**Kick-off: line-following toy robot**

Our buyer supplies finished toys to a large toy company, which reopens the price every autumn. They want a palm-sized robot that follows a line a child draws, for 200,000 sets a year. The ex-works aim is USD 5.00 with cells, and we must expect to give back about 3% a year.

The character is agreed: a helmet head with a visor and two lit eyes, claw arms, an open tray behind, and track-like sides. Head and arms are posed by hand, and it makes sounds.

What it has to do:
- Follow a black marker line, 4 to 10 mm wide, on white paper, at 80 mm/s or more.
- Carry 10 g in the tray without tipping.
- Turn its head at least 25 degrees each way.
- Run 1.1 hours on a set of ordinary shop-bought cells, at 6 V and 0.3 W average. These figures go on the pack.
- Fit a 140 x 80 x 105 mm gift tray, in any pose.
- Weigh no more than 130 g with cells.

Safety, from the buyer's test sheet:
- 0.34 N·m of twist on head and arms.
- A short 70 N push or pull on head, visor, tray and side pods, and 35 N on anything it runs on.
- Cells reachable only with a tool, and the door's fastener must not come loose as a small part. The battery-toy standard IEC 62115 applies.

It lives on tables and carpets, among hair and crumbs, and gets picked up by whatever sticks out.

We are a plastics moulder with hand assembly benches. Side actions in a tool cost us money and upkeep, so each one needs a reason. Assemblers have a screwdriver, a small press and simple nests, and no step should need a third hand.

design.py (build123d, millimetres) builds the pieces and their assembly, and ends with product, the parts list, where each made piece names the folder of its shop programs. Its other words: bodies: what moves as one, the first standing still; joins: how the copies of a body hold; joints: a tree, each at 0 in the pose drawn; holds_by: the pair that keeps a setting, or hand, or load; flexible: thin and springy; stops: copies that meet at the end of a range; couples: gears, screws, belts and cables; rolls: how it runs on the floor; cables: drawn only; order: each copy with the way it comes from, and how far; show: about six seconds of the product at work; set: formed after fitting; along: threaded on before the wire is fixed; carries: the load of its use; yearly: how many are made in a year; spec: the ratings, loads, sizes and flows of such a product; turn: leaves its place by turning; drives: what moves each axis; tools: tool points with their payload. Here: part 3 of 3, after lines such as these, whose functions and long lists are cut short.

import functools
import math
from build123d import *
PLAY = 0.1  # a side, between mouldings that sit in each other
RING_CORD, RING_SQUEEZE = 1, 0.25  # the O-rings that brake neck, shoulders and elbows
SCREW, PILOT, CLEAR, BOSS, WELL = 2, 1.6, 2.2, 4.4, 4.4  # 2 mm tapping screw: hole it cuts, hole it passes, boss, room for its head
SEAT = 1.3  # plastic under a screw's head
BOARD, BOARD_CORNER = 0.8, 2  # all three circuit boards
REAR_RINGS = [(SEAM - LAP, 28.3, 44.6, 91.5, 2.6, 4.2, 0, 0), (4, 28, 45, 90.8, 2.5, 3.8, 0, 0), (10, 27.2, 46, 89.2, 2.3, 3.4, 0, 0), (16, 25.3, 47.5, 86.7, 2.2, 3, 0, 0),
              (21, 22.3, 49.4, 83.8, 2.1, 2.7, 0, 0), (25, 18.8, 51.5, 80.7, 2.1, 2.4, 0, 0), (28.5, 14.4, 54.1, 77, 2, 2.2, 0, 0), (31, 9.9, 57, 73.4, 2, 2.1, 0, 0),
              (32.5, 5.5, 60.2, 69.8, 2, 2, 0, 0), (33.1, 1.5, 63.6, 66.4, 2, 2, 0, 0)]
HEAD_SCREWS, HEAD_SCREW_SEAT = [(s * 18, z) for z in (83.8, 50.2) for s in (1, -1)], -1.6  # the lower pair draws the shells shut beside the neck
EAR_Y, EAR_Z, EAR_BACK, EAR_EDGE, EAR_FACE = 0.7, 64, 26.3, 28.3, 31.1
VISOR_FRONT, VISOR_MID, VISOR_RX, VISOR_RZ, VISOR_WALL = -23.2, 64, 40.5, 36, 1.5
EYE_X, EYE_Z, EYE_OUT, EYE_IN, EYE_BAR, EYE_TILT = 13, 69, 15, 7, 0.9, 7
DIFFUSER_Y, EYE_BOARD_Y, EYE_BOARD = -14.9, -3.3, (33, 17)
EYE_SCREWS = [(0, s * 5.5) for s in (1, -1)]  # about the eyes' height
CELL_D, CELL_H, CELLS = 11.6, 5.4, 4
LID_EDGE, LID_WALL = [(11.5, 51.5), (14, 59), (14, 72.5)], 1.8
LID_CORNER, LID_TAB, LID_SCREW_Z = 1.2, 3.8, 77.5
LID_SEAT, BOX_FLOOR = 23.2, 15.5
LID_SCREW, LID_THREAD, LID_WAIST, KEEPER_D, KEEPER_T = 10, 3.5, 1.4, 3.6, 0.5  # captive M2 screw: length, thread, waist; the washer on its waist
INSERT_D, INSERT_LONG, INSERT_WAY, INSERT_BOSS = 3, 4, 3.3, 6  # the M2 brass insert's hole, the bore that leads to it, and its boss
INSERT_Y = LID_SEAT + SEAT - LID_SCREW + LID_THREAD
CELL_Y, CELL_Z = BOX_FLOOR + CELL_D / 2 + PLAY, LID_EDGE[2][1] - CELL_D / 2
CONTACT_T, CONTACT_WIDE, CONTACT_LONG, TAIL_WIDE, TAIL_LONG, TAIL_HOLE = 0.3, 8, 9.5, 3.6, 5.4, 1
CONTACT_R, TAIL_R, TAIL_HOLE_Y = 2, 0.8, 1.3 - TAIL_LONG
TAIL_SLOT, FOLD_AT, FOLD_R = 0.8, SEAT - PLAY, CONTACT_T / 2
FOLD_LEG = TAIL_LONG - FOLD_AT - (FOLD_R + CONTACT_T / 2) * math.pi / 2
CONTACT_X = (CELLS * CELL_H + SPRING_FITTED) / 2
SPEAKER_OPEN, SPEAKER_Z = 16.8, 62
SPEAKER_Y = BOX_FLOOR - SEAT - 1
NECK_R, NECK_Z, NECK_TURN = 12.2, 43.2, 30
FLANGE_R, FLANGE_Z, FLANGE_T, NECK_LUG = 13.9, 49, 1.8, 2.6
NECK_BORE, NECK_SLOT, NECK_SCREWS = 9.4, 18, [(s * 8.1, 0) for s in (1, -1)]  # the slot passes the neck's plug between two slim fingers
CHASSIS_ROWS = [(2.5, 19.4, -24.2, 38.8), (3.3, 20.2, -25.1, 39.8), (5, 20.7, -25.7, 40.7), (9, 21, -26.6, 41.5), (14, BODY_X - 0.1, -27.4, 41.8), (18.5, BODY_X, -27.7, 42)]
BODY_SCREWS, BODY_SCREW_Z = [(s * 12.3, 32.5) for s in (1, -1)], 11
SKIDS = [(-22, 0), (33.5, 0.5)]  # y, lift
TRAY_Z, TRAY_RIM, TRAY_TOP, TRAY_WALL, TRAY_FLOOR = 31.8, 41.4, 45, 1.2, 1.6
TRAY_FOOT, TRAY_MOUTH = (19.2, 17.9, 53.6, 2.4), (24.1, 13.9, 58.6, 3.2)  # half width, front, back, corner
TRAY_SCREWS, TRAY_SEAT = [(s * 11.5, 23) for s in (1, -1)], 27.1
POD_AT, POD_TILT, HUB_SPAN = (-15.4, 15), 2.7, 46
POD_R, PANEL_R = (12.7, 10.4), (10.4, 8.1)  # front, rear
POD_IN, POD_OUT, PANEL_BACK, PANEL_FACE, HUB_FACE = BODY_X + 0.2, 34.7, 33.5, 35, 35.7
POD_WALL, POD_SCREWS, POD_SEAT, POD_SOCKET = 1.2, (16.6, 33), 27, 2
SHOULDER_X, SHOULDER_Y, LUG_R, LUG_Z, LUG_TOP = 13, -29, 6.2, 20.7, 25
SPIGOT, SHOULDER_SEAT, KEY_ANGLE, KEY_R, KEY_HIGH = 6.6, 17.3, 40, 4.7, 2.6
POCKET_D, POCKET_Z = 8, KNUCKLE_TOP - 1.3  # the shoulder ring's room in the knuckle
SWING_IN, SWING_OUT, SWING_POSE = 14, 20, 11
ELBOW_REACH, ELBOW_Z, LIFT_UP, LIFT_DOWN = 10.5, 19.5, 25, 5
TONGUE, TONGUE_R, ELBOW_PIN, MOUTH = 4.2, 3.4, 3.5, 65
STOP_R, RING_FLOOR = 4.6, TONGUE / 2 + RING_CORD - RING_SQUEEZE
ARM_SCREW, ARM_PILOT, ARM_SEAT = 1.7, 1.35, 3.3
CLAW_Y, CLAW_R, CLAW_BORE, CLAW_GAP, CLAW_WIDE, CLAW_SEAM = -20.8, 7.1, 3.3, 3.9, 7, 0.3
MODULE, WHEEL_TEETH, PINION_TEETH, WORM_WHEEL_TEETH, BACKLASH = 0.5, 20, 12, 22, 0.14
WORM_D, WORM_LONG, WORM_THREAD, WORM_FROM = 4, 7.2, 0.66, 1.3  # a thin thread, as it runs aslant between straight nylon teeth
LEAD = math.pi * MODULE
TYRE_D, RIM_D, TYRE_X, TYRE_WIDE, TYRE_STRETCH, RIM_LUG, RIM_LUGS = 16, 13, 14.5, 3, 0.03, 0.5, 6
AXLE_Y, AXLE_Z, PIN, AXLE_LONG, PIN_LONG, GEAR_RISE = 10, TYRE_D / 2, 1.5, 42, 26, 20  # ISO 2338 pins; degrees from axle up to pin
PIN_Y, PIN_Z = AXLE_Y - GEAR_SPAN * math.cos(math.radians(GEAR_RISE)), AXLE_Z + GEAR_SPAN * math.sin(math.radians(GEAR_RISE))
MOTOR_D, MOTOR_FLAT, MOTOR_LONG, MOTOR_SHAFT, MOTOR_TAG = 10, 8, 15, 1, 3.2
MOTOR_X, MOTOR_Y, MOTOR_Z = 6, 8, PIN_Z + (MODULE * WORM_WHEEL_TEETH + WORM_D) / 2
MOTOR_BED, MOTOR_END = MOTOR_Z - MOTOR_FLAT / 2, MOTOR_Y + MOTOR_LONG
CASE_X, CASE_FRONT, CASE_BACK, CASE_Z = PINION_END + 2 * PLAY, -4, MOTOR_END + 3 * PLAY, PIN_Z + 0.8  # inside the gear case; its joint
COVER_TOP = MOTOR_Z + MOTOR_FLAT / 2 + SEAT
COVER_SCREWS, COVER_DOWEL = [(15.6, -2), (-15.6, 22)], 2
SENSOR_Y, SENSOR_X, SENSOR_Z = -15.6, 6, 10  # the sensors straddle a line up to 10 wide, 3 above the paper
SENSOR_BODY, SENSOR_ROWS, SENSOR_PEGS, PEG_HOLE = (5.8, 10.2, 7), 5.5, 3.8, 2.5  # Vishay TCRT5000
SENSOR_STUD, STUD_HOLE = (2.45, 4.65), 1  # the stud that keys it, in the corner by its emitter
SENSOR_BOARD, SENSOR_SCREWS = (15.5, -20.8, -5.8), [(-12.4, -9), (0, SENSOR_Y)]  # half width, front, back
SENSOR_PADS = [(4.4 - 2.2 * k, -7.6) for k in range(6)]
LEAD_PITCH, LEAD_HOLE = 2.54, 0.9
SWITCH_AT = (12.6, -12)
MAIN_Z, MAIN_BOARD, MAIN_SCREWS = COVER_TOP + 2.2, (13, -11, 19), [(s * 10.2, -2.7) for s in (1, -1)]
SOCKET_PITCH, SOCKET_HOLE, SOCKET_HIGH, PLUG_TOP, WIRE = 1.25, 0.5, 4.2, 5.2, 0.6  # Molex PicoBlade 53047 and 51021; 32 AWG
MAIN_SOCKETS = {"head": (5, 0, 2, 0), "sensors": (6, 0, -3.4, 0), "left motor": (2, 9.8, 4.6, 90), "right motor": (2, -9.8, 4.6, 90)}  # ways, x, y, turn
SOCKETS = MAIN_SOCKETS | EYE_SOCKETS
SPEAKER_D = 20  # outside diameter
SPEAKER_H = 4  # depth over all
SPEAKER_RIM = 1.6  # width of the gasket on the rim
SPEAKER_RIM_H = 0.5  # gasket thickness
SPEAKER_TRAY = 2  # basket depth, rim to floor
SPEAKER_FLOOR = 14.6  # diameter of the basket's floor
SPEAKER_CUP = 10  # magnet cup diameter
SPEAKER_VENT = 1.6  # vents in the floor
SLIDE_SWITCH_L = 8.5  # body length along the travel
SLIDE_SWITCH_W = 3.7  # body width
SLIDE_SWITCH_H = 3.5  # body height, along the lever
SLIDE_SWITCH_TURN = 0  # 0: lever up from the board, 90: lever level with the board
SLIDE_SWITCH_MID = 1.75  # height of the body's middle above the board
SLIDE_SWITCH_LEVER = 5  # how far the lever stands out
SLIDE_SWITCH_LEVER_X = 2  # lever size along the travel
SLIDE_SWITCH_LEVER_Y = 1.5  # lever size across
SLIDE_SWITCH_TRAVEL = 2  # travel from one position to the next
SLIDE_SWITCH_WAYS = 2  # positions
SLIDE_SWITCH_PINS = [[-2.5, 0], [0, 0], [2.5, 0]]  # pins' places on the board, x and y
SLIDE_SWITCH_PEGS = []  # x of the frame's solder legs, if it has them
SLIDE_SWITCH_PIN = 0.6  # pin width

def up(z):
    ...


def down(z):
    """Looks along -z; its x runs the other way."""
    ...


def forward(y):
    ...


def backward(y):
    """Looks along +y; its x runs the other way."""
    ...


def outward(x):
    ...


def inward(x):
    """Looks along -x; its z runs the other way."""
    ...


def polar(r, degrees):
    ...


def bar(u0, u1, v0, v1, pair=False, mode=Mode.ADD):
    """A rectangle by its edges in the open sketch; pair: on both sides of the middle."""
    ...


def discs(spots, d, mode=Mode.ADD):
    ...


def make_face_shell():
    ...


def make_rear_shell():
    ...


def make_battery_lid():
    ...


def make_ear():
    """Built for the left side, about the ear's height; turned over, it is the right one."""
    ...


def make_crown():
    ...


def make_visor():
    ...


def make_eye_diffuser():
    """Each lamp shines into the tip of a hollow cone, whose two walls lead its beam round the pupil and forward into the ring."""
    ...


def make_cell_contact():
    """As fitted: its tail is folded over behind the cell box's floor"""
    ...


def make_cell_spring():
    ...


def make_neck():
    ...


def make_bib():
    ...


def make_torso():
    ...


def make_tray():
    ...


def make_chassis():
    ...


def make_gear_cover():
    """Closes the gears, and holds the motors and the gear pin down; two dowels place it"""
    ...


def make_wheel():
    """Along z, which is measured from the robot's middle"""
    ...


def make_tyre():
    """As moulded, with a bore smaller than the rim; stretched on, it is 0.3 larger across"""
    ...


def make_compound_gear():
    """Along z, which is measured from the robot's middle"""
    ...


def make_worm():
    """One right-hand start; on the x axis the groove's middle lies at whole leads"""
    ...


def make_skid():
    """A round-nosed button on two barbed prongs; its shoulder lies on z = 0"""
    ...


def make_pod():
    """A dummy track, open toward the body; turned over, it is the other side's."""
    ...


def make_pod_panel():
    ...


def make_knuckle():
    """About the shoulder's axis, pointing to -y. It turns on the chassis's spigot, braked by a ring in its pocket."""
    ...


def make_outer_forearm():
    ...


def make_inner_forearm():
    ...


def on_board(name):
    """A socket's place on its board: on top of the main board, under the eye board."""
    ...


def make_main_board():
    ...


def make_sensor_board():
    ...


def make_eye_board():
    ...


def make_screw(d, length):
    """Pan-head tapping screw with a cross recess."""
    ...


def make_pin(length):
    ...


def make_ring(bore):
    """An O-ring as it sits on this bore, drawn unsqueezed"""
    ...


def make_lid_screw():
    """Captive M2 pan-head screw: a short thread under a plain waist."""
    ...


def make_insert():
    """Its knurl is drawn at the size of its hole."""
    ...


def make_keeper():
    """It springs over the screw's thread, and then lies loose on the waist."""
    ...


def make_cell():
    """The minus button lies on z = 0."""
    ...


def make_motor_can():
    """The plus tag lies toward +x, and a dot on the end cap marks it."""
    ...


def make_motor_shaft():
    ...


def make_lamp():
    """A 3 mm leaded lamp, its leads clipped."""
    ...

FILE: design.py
def make_line_sensor():
    """A lamp and a phototransistor either side of a baffle, in one black housing; its leads are clipped."""
    wide, long, high = SENSOR_BODY
    with BuildPart() as sensor:
        with BuildSketch() as plan:
            Rectangle(wide, long)
            chamfer(plan.vertices().group_by(Axis.Y)[0], 1.6)
        extrude(amount=high - 2.8)
        with BuildSketch():
            discs([(0, 2.2), (0, -2.2)], 3)
        extrude(amount=high - 0.3)
        fillet(sensor.edges().group_by(Axis.Z)[-1], 1.4)
        Box(wide, 0.8, high, align=(Align.CENTER, Align.CENTER, Align.MIN))
        with GridLocations(LEAD_PITCH, SENSOR_ROWS, 2, 2):
            Box(0.5, 0.5, BOARD + 1, align=(Align.CENTER, Align.CENTER, Align.MAX))
        with GridLocations(SENSOR_PEGS, 0, 2, 1):
            Box(1.2, 1.5, BOARD + 1, align=(Align.CENTER, Align.CENTER, Align.MAX))
        with Locations((-SENSOR_STUD[0], SENSOR_STUD[1])):
            Cylinder(STUD_HOLE / 2 - PLAY, BOARD, align=(Align.CENTER, Align.CENTER, Align.MAX))
    return sensor.part


def make_speaker_basket():
    a, b, g = SPEAKER_D / 2 - SPEAKER_RIM - 0.8, SPEAKER_FLOOR / 2, -SPEAKER_RIM_H
    with BuildPart() as basket:
        with BuildSketch(Plane.XZ):  # 0.5 mm sheet, pressed to a tray with a flat rim
            with BuildLine():
                Polyline((0, -SPEAKER_TRAY), (b, -SPEAKER_TRAY), (a, g), (SPEAKER_D / 2, g), (SPEAKER_D / 2, g - 0.5), (a + 0.5, g - 0.5), (b + 0.4, -SPEAKER_TRAY - 0.5), (0, -SPEAKER_TRAY - 0.5), close=True)
            make_face()
        revolve(axis=Axis.Z)
        with PolarLocations((SPEAKER_CUP + SPEAKER_FLOOR) / 4, 6):
            Cylinder(SPEAKER_VENT / 2, 100, mode=Mode.SUBTRACT)
        with Locations((0, 0, -SPEAKER_H)):
            Cylinder(SPEAKER_CUP / 2, SPEAKER_H - SPEAKER_TRAY, align=(Align.CENTER, Align.CENTER, Align.MIN))  # the magnet in its cup
        fillet(basket.edges().group_by(Axis.Z)[0], 0.5)
    return basket.part


def make_speaker_cone():
    a, g, c = SPEAKER_D / 2 - SPEAKER_RIM, -SPEAKER_RIM_H, SPEAKER_CUP * 0.36
    roll, low = 0.07 * SPEAKER_D, -SPEAKER_TRAY + 0.6
    with BuildPart() as cone:
        with BuildSketch(Plane.XZ):  # rim, roll, cone and dome: one curve drawn twice, 0.25 mm apart
            with BuildLine():
                for up in (0, 0.25):
                    Line((a - 0.02, g + up), (a - 0.8, g + up))
                    ThreePointArc((a - 0.8, g + up), (a - 0.8 - roll / 2, g + up + 0.1 * roll), (a - 0.8 - roll, g + up))
                    Line((a - 0.8 - roll, g + up), (c, low + up))
                    ThreePointArc((c, low + up), (c / 2, low + up + 0.19 * c), (0, low + up + 0.25 * c))
                Line((a - 0.02, g), (a - 0.02, g + 0.25))
                Line((0, low + 0.25 * c), (0, low + 0.25 * c + 0.25))
            make_face()
        revolve(axis=Axis.Z)
    return cone.part


def make_speaker_gasket():
    with BuildPart() as gasket:
        Cylinder(SPEAKER_D / 2, SPEAKER_RIM_H, align=(Align.CENTER, Align.CENTER, Align.MAX))
        Cylinder(SPEAKER_D / 2 - SPEAKER_RIM, SPEAKER_RIM_H, align=(Align.CENTER, Align.CENTER, Align.MAX), mode=Mode.SUBTRACT)
    return gasket.part


def make_speaker_terminals():
    wide = (SPEAKER_FLOOR - SPEAKER_CUP) / 2 - 0.6
    with BuildPart() as terminals:
        with Locations((0, -(SPEAKER_FLOOR + SPEAKER_CUP) / 4, -SPEAKER_TRAY - 0.5)):
            Box(SPEAKER_CUP * 0.38, wide, 0.6, align=(Align.CENTER, Align.CENTER, Align.MAX))
        with Locations((-SPEAKER_CUP * 0.1, -(SPEAKER_FLOOR + SPEAKER_CUP) / 4, -SPEAKER_TRAY - 1.1), (SPEAKER_CUP * 0.1, -(SPEAKER_FLOOR + SPEAKER_CUP) / 4, -SPEAKER_TRAY - 1.1)):
            Cylinder(min(wide, SPEAKER_CUP * 0.2) * 0.4, 0.2, align=(Align.CENTER, Align.CENTER, Align.MAX))  # solder
    return terminals.part


def make_slide_switch_body():
    run = SLIDE_SWITCH_TRAVEL * (SLIDE_SWITCH_WAYS - 1)
    with BuildPart() as body:
        with Locations(Location((0, 0, SLIDE_SWITCH_MID), (SLIDE_SWITCH_TURN, 0, 0))):
            Box(SLIDE_SWITCH_L - 0.4, SLIDE_SWITCH_W - 0.4, SLIDE_SWITCH_H)  # base
            with Locations((0, 0, 0.4)):
                Box(SLIDE_SWITCH_L, SLIDE_SWITCH_W, SLIDE_SWITCH_H - 0.8)  # steel frame folded round it
            with Locations((0, 0, SLIDE_SWITCH_H / 2)):
                Box(SLIDE_SWITCH_LEVER_X + run + 0.2, SLIDE_SWITCH_LEVER_Y + 0.2, 2, mode=Mode.SUBTRACT)
        with Locations(*[(x, y, -1.2) for x, y in SLIDE_SWITCH_PINS]):
            Box(SLIDE_SWITCH_PIN, 0.4, 4)
        for x in SLIDE_SWITCH_PEGS:
            with Locations((x, 0, -1)):
                Box(0.3, 1.1, 4)
    return body.part


def make_slide_switch_lever():
    with BuildPart() as lever:  # drawn at the -x end of its travel
        with Locations(Location((-SLIDE_SWITCH_TRAVEL * (SLIDE_SWITCH_WAYS - 1) / 2, 0, SLIDE_SWITCH_MID), (SLIDE_SWITCH_TURN, 0, 0))):
            with Locations((0, 0, SLIDE_SWITCH_H / 2 - 0.95)):
                Box(SLIDE_SWITCH_LEVER_X, SLIDE_SWITCH_LEVER_Y, SLIDE_SWITCH_LEVER + 0.95, align=(Align.CENTER, Align.CENTER, Align.MIN))
    return lever.part


def make_socket(ways):
    """The pins stand off the middle of the mouth, which keys the plug."""
    half = (ways - 1) * SOCKET_PITCH / 2
    with BuildPart() as socket:
        with BuildSketch():
            bar(-half - 1.5, half + 1.5, -1.15, 2.05)
        extrude(amount=SOCKET_HIGH)
        with BuildSketch(up(1.2)):
            bar(-half - 1, half + 1, -0.7, 1.6)
            bar(-half - 0.3, half + 0.3, 1.6, 2.05)
        extrude(amount=SOCKET_HIGH, mode=Mode.SUBTRACT)
        with GridLocations(SOCKET_PITCH, 0, ways, 1):
            Box(0.3, 0.3, BOARD + 1, align=(Align.CENTER, Align.CENTER, Align.MAX))
    return socket.part


def make_plug(ways):
    half = (ways - 1) * SOCKET_PITCH / 2
    with BuildPart() as plug:
        with BuildSketch(up(1.2)):
            bar(-half - 1.02, half + 1.02, -0.7, 1.6)
            bar(-half - 0.3, half + 0.3, 1.6, 2)
        extrude(amount=PLUG_TOP - 1.2)
    return plug.part


# ---------------------------------------------------------------- Where things stand
SIDES = (1, -1)  # left, right


def flipped(side):
    """Turns a left-hand piece over for the right side."""
    return Rot(0, 90 - 90 * side, 0)


def pod_place(side):
    return Pos(0, *POD_AT) * Rot(-POD_TILT, 0, 0) * flipped(side)


def knuckle_place(side):
    return Pos(side * SHOULDER_X, SHOULDER_Y, 0) * Rot(0, 0, -side * SWING_POSE)


def elbow_place(side):
    return knuckle_place(side) * Pos(0, -ELBOW_REACH, ELBOW_Z)


def gear_place(side, y, z, tooth):
    """On a cross pin, with one tooth at that angle from +y toward +z."""
    return Pos(0, y, z) * (outward(0) if side > 0 else inward(0)).location * Rot(0, 0, side * tooth)


def motor_place(side):
    return Pos(side * MOTOR_X, 0, MOTOR_Z) * forward(MOTOR_Y).location


def socket_place(name):
    return (Pos(0, 0, MAIN_Z) if name in MAIN_SOCKETS else EYE_PLACE) * on_board(name)


WHEEL_TOOTH = 180 - GEAR_RISE
PINION_TOOTH = 180 / PINION_TEETH - GEAR_RISE
TOP_TOOTH = MOTOR_Y - WORM_FROM - PIN_Y + math.radians((PINION_TOOTH - 90) % (360 / WORM_WHEEL_TEETH)) * MODULE * WORM_WHEEL_TEETH / 2  # along the worm
WORM_TURN = -90 - 360 * TOP_TOOTH / LEAD
EYE_PLACE = Pos(0, 0, EYE_Z) * forward(EYE_BOARD_Y).location
SPEAKER_PLACE = Pos(0, 0, SPEAKER_Z) * backward(SPEAKER_Y).location
SWITCH_PLACE = Pos(*SWITCH_AT, 0) * down(SENSOR_Z).location * Rot(0, 0, 90)

if __name__ == "__main__":
    ear, pod, panel, knuckle, outer, inner = make_ear(), make_pod(), make_pod_panel(), make_knuckle(), make_outer_forearm(), make_inner_forearm()
    wheel, tyre, gear, worm, skid, contact = make_wheel(), make_tyre(), make_compound_gear(), make_worm(), make_skid(), make_cell_contact()
    can, shaft, cell, lamp = make_motor_can(), make_motor_shaft(), make_cell(), make_lamp()
    sensor, shoulder_ring, elbow_ring = make_line_sensor(), make_ring(POCKET_D - 2 * RING_CORD + RING_SQUEEZE), make_ring(ELBOW_PIN)
    screw, long, longest, small = make_screw(SCREW, 6), make_screw(SCREW, 8), make_screw(SCREW, 16), make_screw(ARM_SCREW, 6)
    socket, plug = ({ways: make(ways) for ways, *place in SOCKETS.values()} for make in (make_socket, make_plug))
    assembly = Compound(children=[
        Pos() * make_chassis(),  # Chassis-1
        Pos() * make_torso(),  # Torso-1
        Pos() * make_bib(),  # Bib-1
        Pos() * make_neck(),  # Neck-1
        Pos(0, 0, FLANGE_Z - RING_CORD / 2) * make_ring(2 * NECK_R),  # Neck ring-1
        Pos() * make_tray(),  # Tray-1
        *[pod_place(s) * pod for s in SIDES],  # Pod
        *[pod_place(s) * panel for s in SIDES],  # Pod panel
        *[knuckle_place(s) * knuckle for s in SIDES],  # Knuckle
        *[Pos(s * SHOULDER_X, SHOULDER_Y, POCKET_Z + RING_CORD / 2) * shoulder_ring for s in SIDES],  # Shoulder ring
        *[elbow_place(s) * flipped(s) * outward((TONGUE / 2 + RING_FLOOR) / 2).location * elbow_ring for s in SIDES],  # Elbow ring
        *[elbow_place(s) * flipped(s) * outer for s in SIDES],  # Outer forearm
        *[elbow_place(s) * flipped(-s) * inner for s in SIDES],  # Inner forearm
        *[elbow_place(s) * flipped(-s) * outward(ARM_SEAT).location * small for s in SIDES],  # Elbow screw
        Pos() * make_face_shell(),  # Face shell-1
        Pos() * make_rear_shell(),  # Rear shell-1
        Pos() * make_battery_lid(),  # Battery lid-1
        Pos() * make_visor(),  # Visor-1
        Pos() * make_eye_diffuser(),  # Eye diffuser-1
        Pos() * make_crown(),  # Crown-1
        *[Pos(0, EAR_Y, EAR_Z) * flipped(s) * ear for s in SIDES],  # Ear
        EYE_PLACE * make_eye_board(),  # Eye board-1
        *[EYE_PLACE * Pos(s * EYE_X, 0, BOARD) * lamp for s in SIDES],  # Eye lamp
        SPEAKER_PLACE * make_speaker_basket(),  # Speaker basket-1
        SPEAKER_PLACE * make_speaker_cone(),  # Speaker cone-1
        SPEAKER_PLACE * make_speaker_gasket(),  # Speaker gasket-1
        SPEAKER_PLACE * make_speaker_terminals(),  # Speaker terminals-1
        *[Location(Plane((s * CONTACT_X, BOX_FLOOR, CELL_Z), (0, 0, -s), (s, 0, 0))) * contact for s in SIDES],  # Cell contact
        Pos(0, CELL_Y, CELL_Z) * outward(-CONTACT_X).location * make_cell_spring(),  # Cell spring-1
        *[Pos(0, CELL_Y, CELL_Z) * outward(CONTACT_X - (k + 1) * CELL_H).location * cell for k in range(CELLS)],  # Cell
        *[gear_place(s, AXLE_Y, AXLE_Z, WHEEL_TOOTH) * wheel for s in SIDES],  # Wheel
        *[gear_place(s, AXLE_Y, AXLE_Z, WHEEL_TOOTH) * Pos(0, 0, TYRE_X) * tyre for s in SIDES],  # Tyre
        *[gear_place(s, PIN_Y, PIN_Z, PINION_TOOTH) * gear for s in SIDES],  # Compound gear
        Pos(0, AXLE_Y, AXLE_Z) * outward(-AXLE_LONG / 2).location * make_pin(AXLE_LONG),  # Axle-1
        Pos(0, PIN_Y, PIN_Z) * outward(-PIN_LONG / 2).location * make_pin(PIN_LONG),  # Gear pin-1
        *[motor_place(s) * can for s in SIDES],  # Motor
        *[motor_place(s) * shaft for s in SIDES],  # Motor shaft
        *[motor_place(s) * Pos(0, 0, WORM_FROM) * Rot(0, 0, WORM_TURN) * worm for s in SIDES],  # Worm
        Pos() * make_gear_cover(),  # Gear cover-1
        *[Pos(0, y, CHASSIS_ROWS[0][0] + lift) * skid for y, lift in SKIDS],  # Skid
        Pos(0, 0, SENSOR_Z) * make_sensor_board(),  # Sensor board-1
        *[Pos(s * SENSOR_X, SENSOR_Y, 0) * down(SENSOR_Z).location * sensor for s in SIDES],  # Line sensor
        SWITCH_PLACE * make_slide_switch_body(),  # Switch-1
        SWITCH_PLACE * make_slide_switch_lever(),  # Switch lever-1
        Pos(0, 0, MAIN_Z) * make_main_board(),  # Main board-1
        *[socket_place(name) * socket[5] for name in ("head", "neck")],  # Head socket
        *[socket_place(name) * plug[5] for name in ("head", "neck")],  # Head plug
        socket_place("back") * socket[4],  # Back socket-1
        socket_place("back") * plug[4],  # Back plug-1
        socket_place("sensors") * socket[6],  # Sensor socket-1
        socket_place("sensors") * plug[6],  # Sensor plug-1
        *[socket_place(name) * socket[2] for name in ("left motor", "right motor")],  # Motor socket
        *[socket_place(name) * plug[2] for name in ("left motor", "right motor")],  # Motor plug
        *[Pos(x, y, SENSOR_Z + BOARD) * screw for x, y in SENSOR_SCREWS],  # Sensor screw
        *[Pos(x, y, CASE_Z + SEAT) * screw for x, y in COVER_SCREWS],  # Cover screw
        *[Pos(x, y, MAIN_Z + BOARD) * screw for x, y in MAIN_SCREWS],  # Board screw
        *[Pos(x, y, NECK_Z + SEAT) * screw for x, y in NECK_SCREWS],  # Neck screw
        *[Pos(x, y, 0) * down(TRAY_SEAT - SEAT).location * screw for x, y in TRAY_SCREWS],  # Tray screw
        *[Pos(s * SHOULDER_X, SHOULDER_Y, 0) * down(SHOULDER_SEAT).location * screw for s in SIDES],  # Shoulder screw
        *[Pos(x, y, 0) * down(BODY_SCREW_Z).location * long for x, y in BODY_SCREWS],  # Body screw
        *[pod_place(s) * Pos(0, u, 0) * outward(POD_SEAT + SEAT).location * screw for s in SIDES for u in POD_SCREWS],  # Pod screw
        *[Pos(x, 0, EYE_Z + z) * backward(EYE_BOARD_Y).location * longest for x, z in EYE_SCREWS],  # Eye screw
        *[Pos(x, 0, z) * backward(HEAD_SCREW_SEAT).location * long for x, z in HEAD_SCREWS],  # Head screw
        Pos(0, 0, LID_SCREW_Z) * backward(LID_SEAT + SEAT).location * make_lid_screw(),  # Lid screw-1
        Pos(0, 0, LID_SCREW_Z) * backward(INSERT_Y).location * make_insert(),  # Lid insert-1
        Pos(0, 0, LID_SCREW_Z) * backward(LID_SEAT - KEEPER_T - 2 * PLAY).location * make_keeper(),  # Lid washer-1
    ])

ORANGE, GREY = "#ff8a14 plastic", "#45474c plastic"
MOTOR_VOLTS, MOTOR_OHMS = 5, 43  # a fine winding, so that button cells bear a start
MOTOR = f"small brushed DC motor M20, 10 x 8 x 15, {MOTOR_VOLTS} V, {MOTOR_OHMS} ohm, 5200 rpm, 0.115 A stalled, anticlockwise with plus on the marked tag, knurled 1 mm shaft"
SLIDE_SWITCH = "slide switch SPDT, 8.5 x 3.7, 2 mm travel, lever 5"
SPEAKER, SPEAKER_PARTS = "small loudspeaker 20 x 4, 32 ohm, 0.25 W", [f"Speaker {part}-1" for part in ("basket", "cone", "gasket", "terminals")]
ON_MAIN_BOARD, ON_EYE_BOARD = ["Head socket-1", "Sensor socket-1", "Motor socket-1", "Motor socket-2"], ["Head socket-2", "Back socket-1"]
HANDS = (("left", 1, 1), ("right", -1, 2))  # name, side, number of the copy
RATIO = WORM_WHEEL_TEETH * WHEEL_TEETH / PINION_TEETH
MOTOR_RATED, MOTOR_STALL, MOTOR_RPM = 0.00018, 0.0008, 4040  # N m; at the working point
LEAST_VOLTS, GREASED, SPUR_YIELD = 3.2, 0.13, 0.95  # the motors' rail in a stall; friction of the worm's flanks
LEAD_ANGLE = math.atan(MODULE / WORM_D)
GEAR_YIELD = SPUR_YIELD * math.tan(LEAD_ANGLE) / math.tan(LEAD_ANGLE + math.atan(GREASED / math.cos(math.radians(20))))
X, Y, Z, MINUS_X, MINUS_Y, MINUS_Z = [1, 0, 0], [0, 1, 0], [0, 0, 1], [-1, 0, 0], [0, -1, 0], [0, 0, -1]


def made(material, finish, *names):
    return {name: {"folder": name.lower().replace(" ", "_"), "material": material, "finish": finish} for name in names}


def copies(name, count=2):
    return [f"{name}-{n + 1}" for n in range(count)]


def spot(place):
    return [round(v, 3) for v in place.position]


def put(names, way=None, travel=0):
    return {"put": [names] if isinstance(names, str) else names, **({"from": way, "travel": travel} if way else {})}


def wire(colour, *through):
    return {"d": WIRE, "finish": f"{colour} rubber", "through": [list(point) for point in through]}


def plug_mouth(name, k):
    """Where wire k leaves a plug."""
    return spot(socket_place(name) * Pos((k - (SOCKETS[name][0] - 1) / 2) * SOCKET_PITCH, 0.45, PLUG_TOP))


def neck_wire(k, colour):
    """One core of the neck's lead: from the main board up through the neck, and in a bow into the eye board's plug."""
    (x, y, z), (u, v, w) = plug_mouth("head", k), plug_mouth("neck", k)
    return wire(colour, ("base", [x, y, z], Z), ("base", [x, 0, NECK_Z - 3], Z), ("base", [x, 0, NECK_Z + 3], Z), ("head", [(x + u) / 2, v, w - 10], [u - x, 6, 12]),
                ("head", [u, v + 4.5, w - 3], Z), ("head", [u, v, w], MINUS_Y))


def back_wire(k, colour, end):
    """From the eye board's second plug in a slack loop to its terminal in the rear shell."""
    (x, y, z), (u, v, w) = plug_mouth("back", k), end
    top = LOOP_Z - k
    return wire(colour, ("head", [x, y, z], Y), ("head", [x, y + 2.2, z + 2.5], Z), ("head", [x, y + 2.2, top - 5], Z),
                ("head", [(x + u) / 2, (y + v - 1) / 2, top], [u - x, v - y - 5.2, 0]), ("head", [u, v - 3, top - 5], MINUS_Z), ("head", [u, v - 3, w + 3], MINUS_Z), ("head", end, Y))


def sensor_wire(k, colour):
    """Over the main board's front edge, and down to the sensor board."""
    (x, y, z), (u, v), edge = plug_mouth("sensors", k), SENSOR_PADS[-1 - k], MAIN_BOARD[1] - 1.4
    return wire(colour, ("base", [x, y, z], Z), ("base", [x, y - 2.2, z + 2.2], MINUS_Y), ("base", [x, edge, MAIN_Z + BOARD], MINUS_Z),
                ("base", [u, v, SENSOR_Z + BOARD + 3], MINUS_Z), ("base", [u, v, SENSOR_Z + BOARD], MINUS_Z))


def motor_wire(hand, side, pole, colour):
    """From a motor's tag forward under the main board, and round the board's edge into the plug. Both motors must turn the same way,
    as their worms have the same hand: on both, pole 1 is the marked tag toward +x, and goes to the plug's second pin, VSW."""
    tag, end, gap = side * MOTOR_X + pole * MOTOR_TAG, MOTOR_END + 1.8, COVER_TOP + 0.8
    (x, y, z), edge = plug_mouth(f"{hand} motor", pole > 0), side * (MAIN_BOARD[0] + 1.4)
    lane = side * MOTOR_X + pole * 1.2
    return wire(colour, ("base", [tag, end, MOTOR_Z], Y), ("base", [(tag + lane) / 2, end + 2.6, (MOTOR_Z + gap) / 2], Z), ("base", [lane, end - 1, gap], MINUS_Y),
                ("base", [lane, y + 4, gap], MINUS_Y), ("base", [edge - side * 2.2, y, gap], [side, 0, 0]), ("base", [edge, y, gap + 2.2], Z),
                ("base", [edge, y, z], Z), ("base", [(edge + x) / 2, y, z + abs(edge - x) / 2], [-side, 0, 0]), ("base", [x, y, z], MINUS_Z))


def arm_steps(side, n):
    across = [round(v, 4) for v in (*polar(side, -side * SWING_POSE), 0)]
    inner = [-v for v in across]
    return [put(f"Outer forearm-{n}"), put(f"Elbow ring-{n}", inner, 12), put(f"Knuckle-{n}", inner, 12), put(f"Inner forearm-{n}", inner, 12), put(f"Elbow screw-{n}", inner, 12)]


TAIL_X, TAIL_END = CONTACT_X + CONTACT_T + FOLD_R + FOLD_LEG - TAIL_LONG - TAIL_HOLE_Y, BOX_FLOOR - FOLD_AT - FOLD_R - CONTACT_T
TERMINAL_Y, TERMINAL_Z = SPEAKER_Y - SPEAKER_TRAY - 1.3, SPEAKER_Z - (SPEAKER_FLOOR + SPEAKER_CUP) / 4
LOOP_Z = 80  # the loops pay out, so that the rear shell is held 25 off the face while its plug goes in
TWIST, PULL = 0.34, 70  # N m and N: the torque and tension tests for toys
CLAW_TIP = Pos(0, CLAW_Y - CLAW_R + 2, CLAW_BORE + 1)
CLAW_PUSH = round(1000 * TWIST / (ELBOW_REACH - CLAW_TIP.position.Y), 1)

product = {
    "name": "Line-following toy",
    "yearly": 200000,
    "pieces": {
        **made("ABS", ORANGE, "Face shell", "Rear shell", "Battery lid", "Torso", "Pod panel"),
        **made("ABS", GREY, "Chassis", "Bib", "Neck", "Tray", "Pod", "Outer forearm", "Inner forearm", "Crown", "Ear", "Gear cover"),
        **made("ABS", "#141416 plastic", "Visor"),
        **made("PC", "#62a8d8 plastic", "Eye diffuser"),
        **made("acetal (POM)", "black plastic", "Wheel", "Skid"),
        **made("acetal (POM)", GREY, "Knuckle"),
        **made("acetal (POM)", "white plastic", "Worm"),
        **made("PA6", "white plastic", "Compound gear"),
        **made("TPE", "black rubber", "Tyre"),
        "Cell contact": {"folder": "cell_contact", "material": "brass C260", "finish": "nickel", "set": True},
        **made("spring steel", "nickel", "Cell spring"),
        **made("FR4", "green", "Main board", "Sensor board", "Eye board"),
        **{name: {"bought": "TAPPING 2x6"} for name in ("Cover screw", "Board screw", "Neck screw", "Tray screw", "Shoulder screw", "Pod screw", "Sensor screw")},
        **{name: {"bought": "TAPPING 2x8"} for name in ("Body screw", "Head screw")},
        "Eye screw": {"bought": "TAPPING 2x16"},
        "Elbow screw": {"bought": "TAPPING 1.7x6"},
        "Lid screw": {"bought": f"captive pan-head screw M2x{LID_SCREW}, waist {LID_WAIST}, thread {LID_THREAD} long", "material": "steel", "finish": "zinc steel", "grams": 0.28,
                      "threads": [{"male": True, "d": SCREW, "pitch": 0.4, "from": [0, 0, LID_THREAD - LID_SCREW], "to": [0, 0, -LID_SCREW]}]},
        "Lid insert": {"bought": f"INSERT M2x{INSERT_LONG}"},
        "Lid washer": {"bought": f"nylon retaining washer for M2, {KEEPER_D} x {KEEPER_T}", "material": "PA6", "finish": "white plastic", "grams": 0.01, "flexible": True},
        **{f"{name} ring": {"bought": f"O-ring {bore} x {RING_CORD}, 50 Shore A", "material": "rubber EPDM", "finish": "black rubber"}
           for name, bore in (("Neck", 24), ("Shoulder", 6), ("Elbow", ELBOW_PIN))},
        "Axle": {"bought": f"ISO2338 {PIN}x{AXLE_LONG}"},
        "Gear pin": {"bought": f"ISO2338 {PIN}x{PIN_LONG}"},
        "Motor": {"bought": MOTOR, "material": "steel", "finish": "zinc steel", "grams": 3.8},
        "Motor shaft": {"bought": MOTOR, "material": "stainless steel", "finish": "steel", "grams": 0.2},
        "Cell": {"bought": "alkaline button cell LR44, 1.5 V, 0.13 Ah", "material": "steel", "finish": "nickel", "grams": 2},
        "Speaker basket": {"bought": SPEAKER, "material": "zinc steel", "finish": "zinc steel", "grams": 2.4},
        "Speaker cone": {"bought": SPEAKER, "material": "paper or polyester film", "finish": "black", "grams": 0.08, "flexible": True},
        "Speaker gasket": {"bought": SPEAKER, "material": "grey board", "finish": "grey", "grams": 0.04},
        "Speaker terminals": {"bought": SPEAKER, "material": "epoxy board with solder pads", "finish": "green", "grams": 0.01},
        "Eye lamp": {"bought": "blue LED 3 mm, clear, 30 degree beam, 3 V 5 mA", "material": "epoxy", "finish": "clear", "grams": 0.1},
        "Line sensor": {"bought": "reflective optical sensor TCRT5000, 950 nm, 1.25 V 10 mA", "material": "PC", "finish": "black plastic", "grams": 0.23},
        "Switch": {"bought": SLIDE_SWITCH, "material": "zinc steel", "finish": "zinc steel", "grams": 0.24},
        "Switch lever": {"bought": SLIDE_SWITCH, "material": "pom", "finish": "black plastic", "grams": 0.04},
        **{f"{name} {part}": {"bought": f"keyed {kind} 1.25 mm, {ways} ways, 1 A", "material": "PA6", "finish": "white plastic", "grams": round(grams * ways, 2)}
           for name, ways in (("Head", 5), ("Back", 4), ("Sensor", 6), ("Motor", 2)) for part, kind, grams in (("socket", "board socket", 0.025), ("plug", "crimp plug", 0.02))},
    },
    "bodies": {
        "base": ["Chassis-1"],
        "head": ["Face shell-1", "Rear shell-1", "Battery lid-1", "Lid screw-1", "Lid washer-1", "Lid insert-1", "Visor-1", "Eye diffuser-1", "Eye board-1", "Crown-1", "Cell spring-1", *SPEAKER_PARTS,
                 *copies("Ear"), *copies("Eye lamp"), *copies("Eye screw"), *copies("Head screw", len(HEAD_SCREWS)), *copies("Cell contact"), *copies("Cell", CELLS),
                 *ON_EYE_BOARD, "Head plug-2", "Back plug-1"],
        **{f"{hand} {body}": [f"{name}-{n}" for name in names] for hand, side, n in HANDS for body, names in (
            ("wheel", ("Wheel", "Tyre")), ("gear", ("Compound gear",)), ("rotor", ("Motor shaft", "Worm")),
            ("knuckle", ("Knuckle",)), ("forearm", ("Outer forearm", "Inner forearm", "Elbow screw", "Elbow ring")))},
        "switch lever": ["Switch lever-1"],
    },
    "joins": [
        *[[f"{a}-{n}", f"{b}-{n}", "press"] for n in (1, 2) for a, b in (("Worm", "Motor shaft"), ("Tyre", "Wheel"))],  # tyres and rings are stretched on
        ["Neck ring-1", "Neck-1", "press"], *[[ring, "Chassis-1", "press"] for ring in copies("Shoulder ring")],
        *[[*pair, "snap"] for pair in zip(copies("Pod panel"), copies("Pod"))],
        *[[skid, "Chassis-1", "snap"] for skid in copies("Skid")],
        *[[contact, "Rear shell-1", "stake"] for contact in copies("Cell contact")],  # the tail is folded over, not upset
        ["Visor-1", "Face shell-1", "glue"], ["Speaker gasket-1", "Rear shell-1", "glue"], ["Cell spring-1", "Cell contact-2", "solder"],
        ["Lid insert-1", "Rear shell-1", "press"],  # set with heat
        *[[part, "Eye board-1", "solder"] for part in (*copies("Eye lamp"), *ON_EYE_BOARD)],
        *[[part, "Sensor board-1", "solder"] for part in ("Switch-1", *copies("Line sensor"))],
        *[[socket, "Main board-1", "solder"] for socket in ON_MAIN_BOARD],
        *[[socket.replace("socket", "plug"), socket, "press"] for socket in ON_MAIN_BOARD + ON_EYE_BOARD],  # they hold by their own friction locks, and pull out by hand
    ],
    "joints": [
        {"name": "neck", "type": "hinge", "on": "base", "moves": "head", "at": [0, 0, FLANGE_Z], "axis": Z, "range": [-NECK_TURN, NECK_TURN], "holds_by": ["Neck ring-1", "Face shell-1"]},
        *[joint for hand, side, n in HANDS for joint in (
            {"name": f"{hand} wheel", "type": "hinge", "on": "base", "moves": f"{hand} wheel", "at": [side * TYRE_X, AXLE_Y, AXLE_Z], "axis": X},
            {"name": f"{hand} gear", "type": "hinge", "on": "base", "moves": f"{hand} gear", "at": [side * MOTOR_X, PIN_Y, PIN_Z], "axis": X},
            {"name": f"{hand} rotor", "type": "hinge", "on": "base", "moves": f"{hand} rotor", "at": spot(motor_place(side)), "axis": Y},
            {"name": f"{hand} shoulder", "type": "hinge", "on": "base", "moves": f"{hand} knuckle", "at": [side * SHOULDER_X, SHOULDER_Y, ELBOW_Z], "axis": [0, 0, side],
             "range": [SWING_POSE - SWING_IN, SWING_POSE + SWING_OUT], "holds_by": [f"Shoulder ring-{n}", f"Knuckle-{n}"]},
            {"name": f"{hand} elbow", "type": "hinge", "on": f"{hand} knuckle", "moves": f"{hand} forearm", "at": spot(elbow_place(side)), "axis": [*polar(-1, -side * SWING_POSE), 0],
             "range": [-LIFT_DOWN, LIFT_UP], "holds_by": [f"Elbow ring-{n}", f"Knuckle-{n}"]})],
        {"name": "switch", "type": "slide", "on": "base", "moves": "switch lever", "at": spot(SWITCH_PLACE), "axis": Y, "range": [0, SLIDE_SWITCH_TRAVEL], "holds_by": ["Switch lever-1", "Switch-1"]},
    ],
    "stops": [
        *[{"joint": "neck", "at": s * NECK_TURN, "between": ["Face shell-1", "Neck-1"]} for s in SIDES],
        *[{"joint": f"{hand} shoulder", "at": at, "between": [f"Knuckle-{n}", "Chassis-1"]} for hand, side, n in HANDS for at in (SWING_POSE - SWING_IN, SWING_POSE + SWING_OUT)],
        *[{"joint": f"{hand} elbow", "at": at, "between": [f"Outer forearm-{n}", f"Knuckle-{n}"]} for hand, side, n in HANDS for at in (-LIFT_DOWN, LIFT_UP)],
    ],

    "couples": [couple for hand, side, n in HANDS for couple in (
        {"follows": f"{hand} gear", "drive": f"{hand} wheel", "ratio": -WHEEL_TEETH / PINION_TEETH, "between": [f"Compound gear-{n}", f"Wheel-{n}"]},
        {"follows": f"{hand} rotor", "drive": f"{hand} gear", "ratio": WORM_WHEEL_TEETH, "between": [f"Worm-{n}", f"Compound gear-{n}"]})],
    "drives": [{"joint": f"{hand} wheel", "by": [f"Motor-{n}", f"Motor shaft-{n}"], "rated": round(MOTOR_RATED * RATIO * GEAR_YIELD, 4),
                "peak": round(MOTOR_STALL * LEAST_VOLTS / MOTOR_VOLTS * RATIO * GEAR_YIELD, 4), "speed": round(MOTOR_RPM * 6 / RATIO), "brake": False} for hand, side, n in HANDS],
    "rolls": {"along": MINUS_Y, "wheels": [[f"{hand} wheel", f"Tyre-{n}"] for hand, side, n in HANDS]},
    "tools": [{"on": "Tray-1", "at": [0, (TRAY_FOOT[1] + TRAY_FOOT[2]) / 2, TRAY_Z + TRAY_FLOOR], "payload_kg": 0.01}],
    "carries": [{"on": ["Tray-1"], "newtons": 0.1}],
    # Rails: CELLS, 6 V behind 16 to 20 ohm from four LR44, goes through the back plug to a resettable fuse on the eye board, down the neck's lead and through a Schottky diode to BAT.
    # BAT goes through the sensor plug to the slide switch, which is the only stop, and comes back as VSW: 4.9 V at the average 0.045 A; it feeds motors, eyes and speaker.
    # The controller measures VSW. It ramps each start over 0.15 s, so that the robot doesn't rear, and cuts the motors' duty so that VSW stays over 3.2 V (0.15 A with both stalled).
    # +2V5, 20 mA at most, comes from a regulator behind a diode and a 47 uF store of its own, and stays true down to VSW = 2.9 V; it feeds the controller and both line sensors.
    # Each motor (0.018 A on paper, 0.13 A stalled on a stiff 6 V): a 0.5 A low-side transistor with a flyback diode, through its two-way plug: minus, VSW.
    # Eye lamps (8 mA) and speaker (19 mA while it sounds): a low-side transistor each, through the neck's lead: ground, speaker, eyes, VSW, CELLS; back plug: ground, speaker, VSW, CELLS.
    # Line sensors (two analogue inputs; their lamps take 7 mA each for a tenth of the time, and are read lit and dark): through the sensor plug: right, left, lamps, +2V5, VSW, BAT.
    # There are no brakes and no encoders. Each soldered wire end has a dab of hot melt as strain relief, which isn't drawn
    "cables": [
        *[neck_wire(k, colour) for k, colour in enumerate(("black", "white", "blue", "orange", "red"))],
        back_wire(0, "black", [-TAIL_X, TAIL_END, CELL_Z]), back_wire(1, "white", [-1, TERMINAL_Y, TERMINAL_Z]),
        back_wire(2, "orange", [1, TERMINAL_Y, TERMINAL_Z]), back_wire(3, "red", [TAIL_X, TAIL_END, CELL_Z]),
        *[sensor_wire(k, colour) for k, colour in enumerate(("green", "yellow", "black", "white", "orange", "red"))],
        *[motor_wire(hand, side, pole, colour) for hand, side, n in HANDS for pole, colour in ((1, "red"), (-1, "blue"))],
    ],
    "order": [
        put("Chassis-1"), put(copies("Skid"), MINUS_Z, 8),
        {"group": "sensors", "steps": [put("Sensor board-1"), put(copies("Line sensor"), MINUS_Z, 8), put(["Switch-1", "Switch lever-1"], MINUS_Z, 8)]},
        put("@sensors", Z, 25), put(copies("Sensor screw"), Z, 25),
        # Each wheel lies in its trough until the axle is pushed through both from the side. The gears are greased, which holds them on their pin; they roll into mesh with the free wheels.
        *[step for hand, side, n in HANDS for step in (
            {"group": f"{hand} wheel", "steps": [put(f"Wheel-{n}"), put(f"Tyre-{n}", [side, 0, 0], 8)]}, put(f"@{hand} wheel", Z, 25))],
        put("Axle-1", X, AXLE_LONG + 2),
        {"group": "gears", "steps": [put("Gear pin-1"), put("Compound gear-1", X, 10), put("Compound gear-2", MINUS_X, 10)]},
        put("@gears", Z, 25),
        *[step for hand, side, n in HANDS for step in (
            {"group": f"{hand} motor", "steps": [put([f"Motor-{n}", f"Motor shaft-{n}"]), put(f"Worm-{n}", MINUS_Y, 12)]}, put(f"@{hand} motor", Z, 15))],
        put("Gear cover-1", Z, 20), put(copies("Cover screw"), Z, 25),
        {"group": "controller", "steps": [put("Main board-1"), put(ON_MAIN_BOARD, Z, 8)]},
        put("@controller", Z, 10), put(copies("Board screw"), Z, 15), put(["Sensor plug-1", *copies("Motor plug")], Z, 8),
        *[step for hand, side, n in HANDS for step in ({"group": f"{hand} arm", "steps": arm_steps(side, n)}, put(f"@{hand} arm", Z, 20))],
        put(copies("Shoulder ring"), Z, 10),
        *[step for hand, side, n in HANDS for step in (
            put(f"Pod-{n}", [side, 0, 0], 15), put([f"Pod screw-{2 * n - 1}", f"Pod screw-{2 * n}"], [side, 0, 0], 15), put(f"Pod panel-{n}", [side, 0, 0], 10))],
        {"group": "collar", "steps": [put("Neck-1"), put("Neck ring-1", MINUS_Z, 10)]},
        {"group": "upper body", "steps": [put("Torso-1"), put("Tray-1", Z, 20), put(copies("Tray screw"), MINUS_Z, 25), put("Bib-1", Z, 20), put("@collar", Z, 10), put(copies("Neck screw"), Z, 15)]},
        put("@upper body", Z, 30), put(copies("Shoulder screw") + copies("Body screw"), MINUS_Z, 25),
        put("Head plug-1", Z, 25),  # the neck's lead has a plug at each end; this one goes straight down the open neck
        {"group": "eyes", "steps": [put("Eye board-1"), put(copies("Eye lamp"), MINUS_Y, 8), put(ON_EYE_BOARD, Y, 8)]},
        {"group": "mask", "steps": [put("Visor-1"), put("Eye diffuser-1", Y, 15), put("@eyes", Y, 15), put(copies("Eye screw"), Y, 20)]},
        # The face lies in a nest, seam up, so that crown and ears stand in their slots and the body lies in it by its neck until the head is screwed shut.
        {"group": "face", "steps": [put("Face shell-1"), put("@mask", Y, 25), put(["Crown-1", *copies("Ear")], Y, 15)]},
        put("@face", MINUS_Y, 30), put(["Head plug-2", "Back plug-1"], Y, 10),
        {"group": "sprung contact", "steps": [put("Cell contact-2"), put("Cell spring-1", X, 6)]},
        {"group": "back of head", "steps": [put("Rear shell-1"), put("Lid insert-1", Y, 15), put(SPEAKER_PARTS, MINUS_Y, 25), put(["Cell contact-1", "@sprung contact"], Y, 25)]},
        put("@back of head", Y, 30), put(copies("Head screw", len(HEAD_SCREWS)), Y, 35),
        *[put(cell, Y, 20) for cell in reversed(copies("Cell", CELLS))],
        put("Lid washer-1", Y, 15),
        {**put("Battery lid-1", Y, 25), "turn": {"at": [0, REAR_RINGS[5][0], LID_EDGE[0][1]], "axis": MINUS_X, "angle": 10}}, put("Lid screw-1", Y, 15),
    ],
    "show": [
        {"move": {"switch": SLIDE_SWITCH_TRAVEL}, "seconds": 0.3}, {"light": True, "seconds": 0.4},
        {"move": {"left shoulder": SWING_POSE + SWING_OUT, "right shoulder": SWING_POSE + SWING_OUT, "left elbow": LIFT_UP, "right elbow": LIFT_UP, "neck": NECK_TURN}, "seconds": 1.2},
        {"move": {"roll": 90, "neck": -NECK_TURN}, "seconds": 2},
        {"move": {"roll": 180, "neck": 0, "left shoulder": 0, "right shoulder": 0, "left elbow": 0, "right elbow": 0}, "seconds": 2},
    ],
    "spec": {"size": [125, 70, 95], "grams": 100, "volts": 6, "watts": 0.3, "run_hours": 1.1,
             "loads": [*[{"joint": joint, "newton_metres": TWIST} for joint in ("neck", "left shoulder", "left elbow")],
                       {"on": "Outer forearm-1", "newtons": CLAW_PUSH, "way": MINUS_X, "at": spot(elbow_place(1) * CLAW_TIP)},
                       {"on": "Outer forearm-2", "newtons": CLAW_PUSH, "way": MINUS_Z, "at": spot(elbow_place(-1) * CLAW_TIP)},
                       {"on": "Tray-1", "newtons": PULL, "way": MINUS_Z, "at": [0, TRAY_MOUTH[2], TRAY_TOP]},
                       {"on": "Face shell-1", "newtons": PULL, "way": Z}, {"on": "Visor-1", "newtons": PULL, "way": Y, "at": [0, VISOR_FRONT, VISOR_MID]},
                       {"on": "Pod-1", "newtons": PULL, "way": X}, {"on": "Pod-2", "newtons": PULL, "way": Z, "at": [-(POD_IN + POD_OUT) / 2, POD_AT[0], POD_AT[1] - POD_R[0]]},
                       {"on": "Tyre-1", "newtons": PULL / 2, "way": Z, "at": [TYRE_X + TYRE_WIDE / 2, AXLE_Y, 0]}]},
}
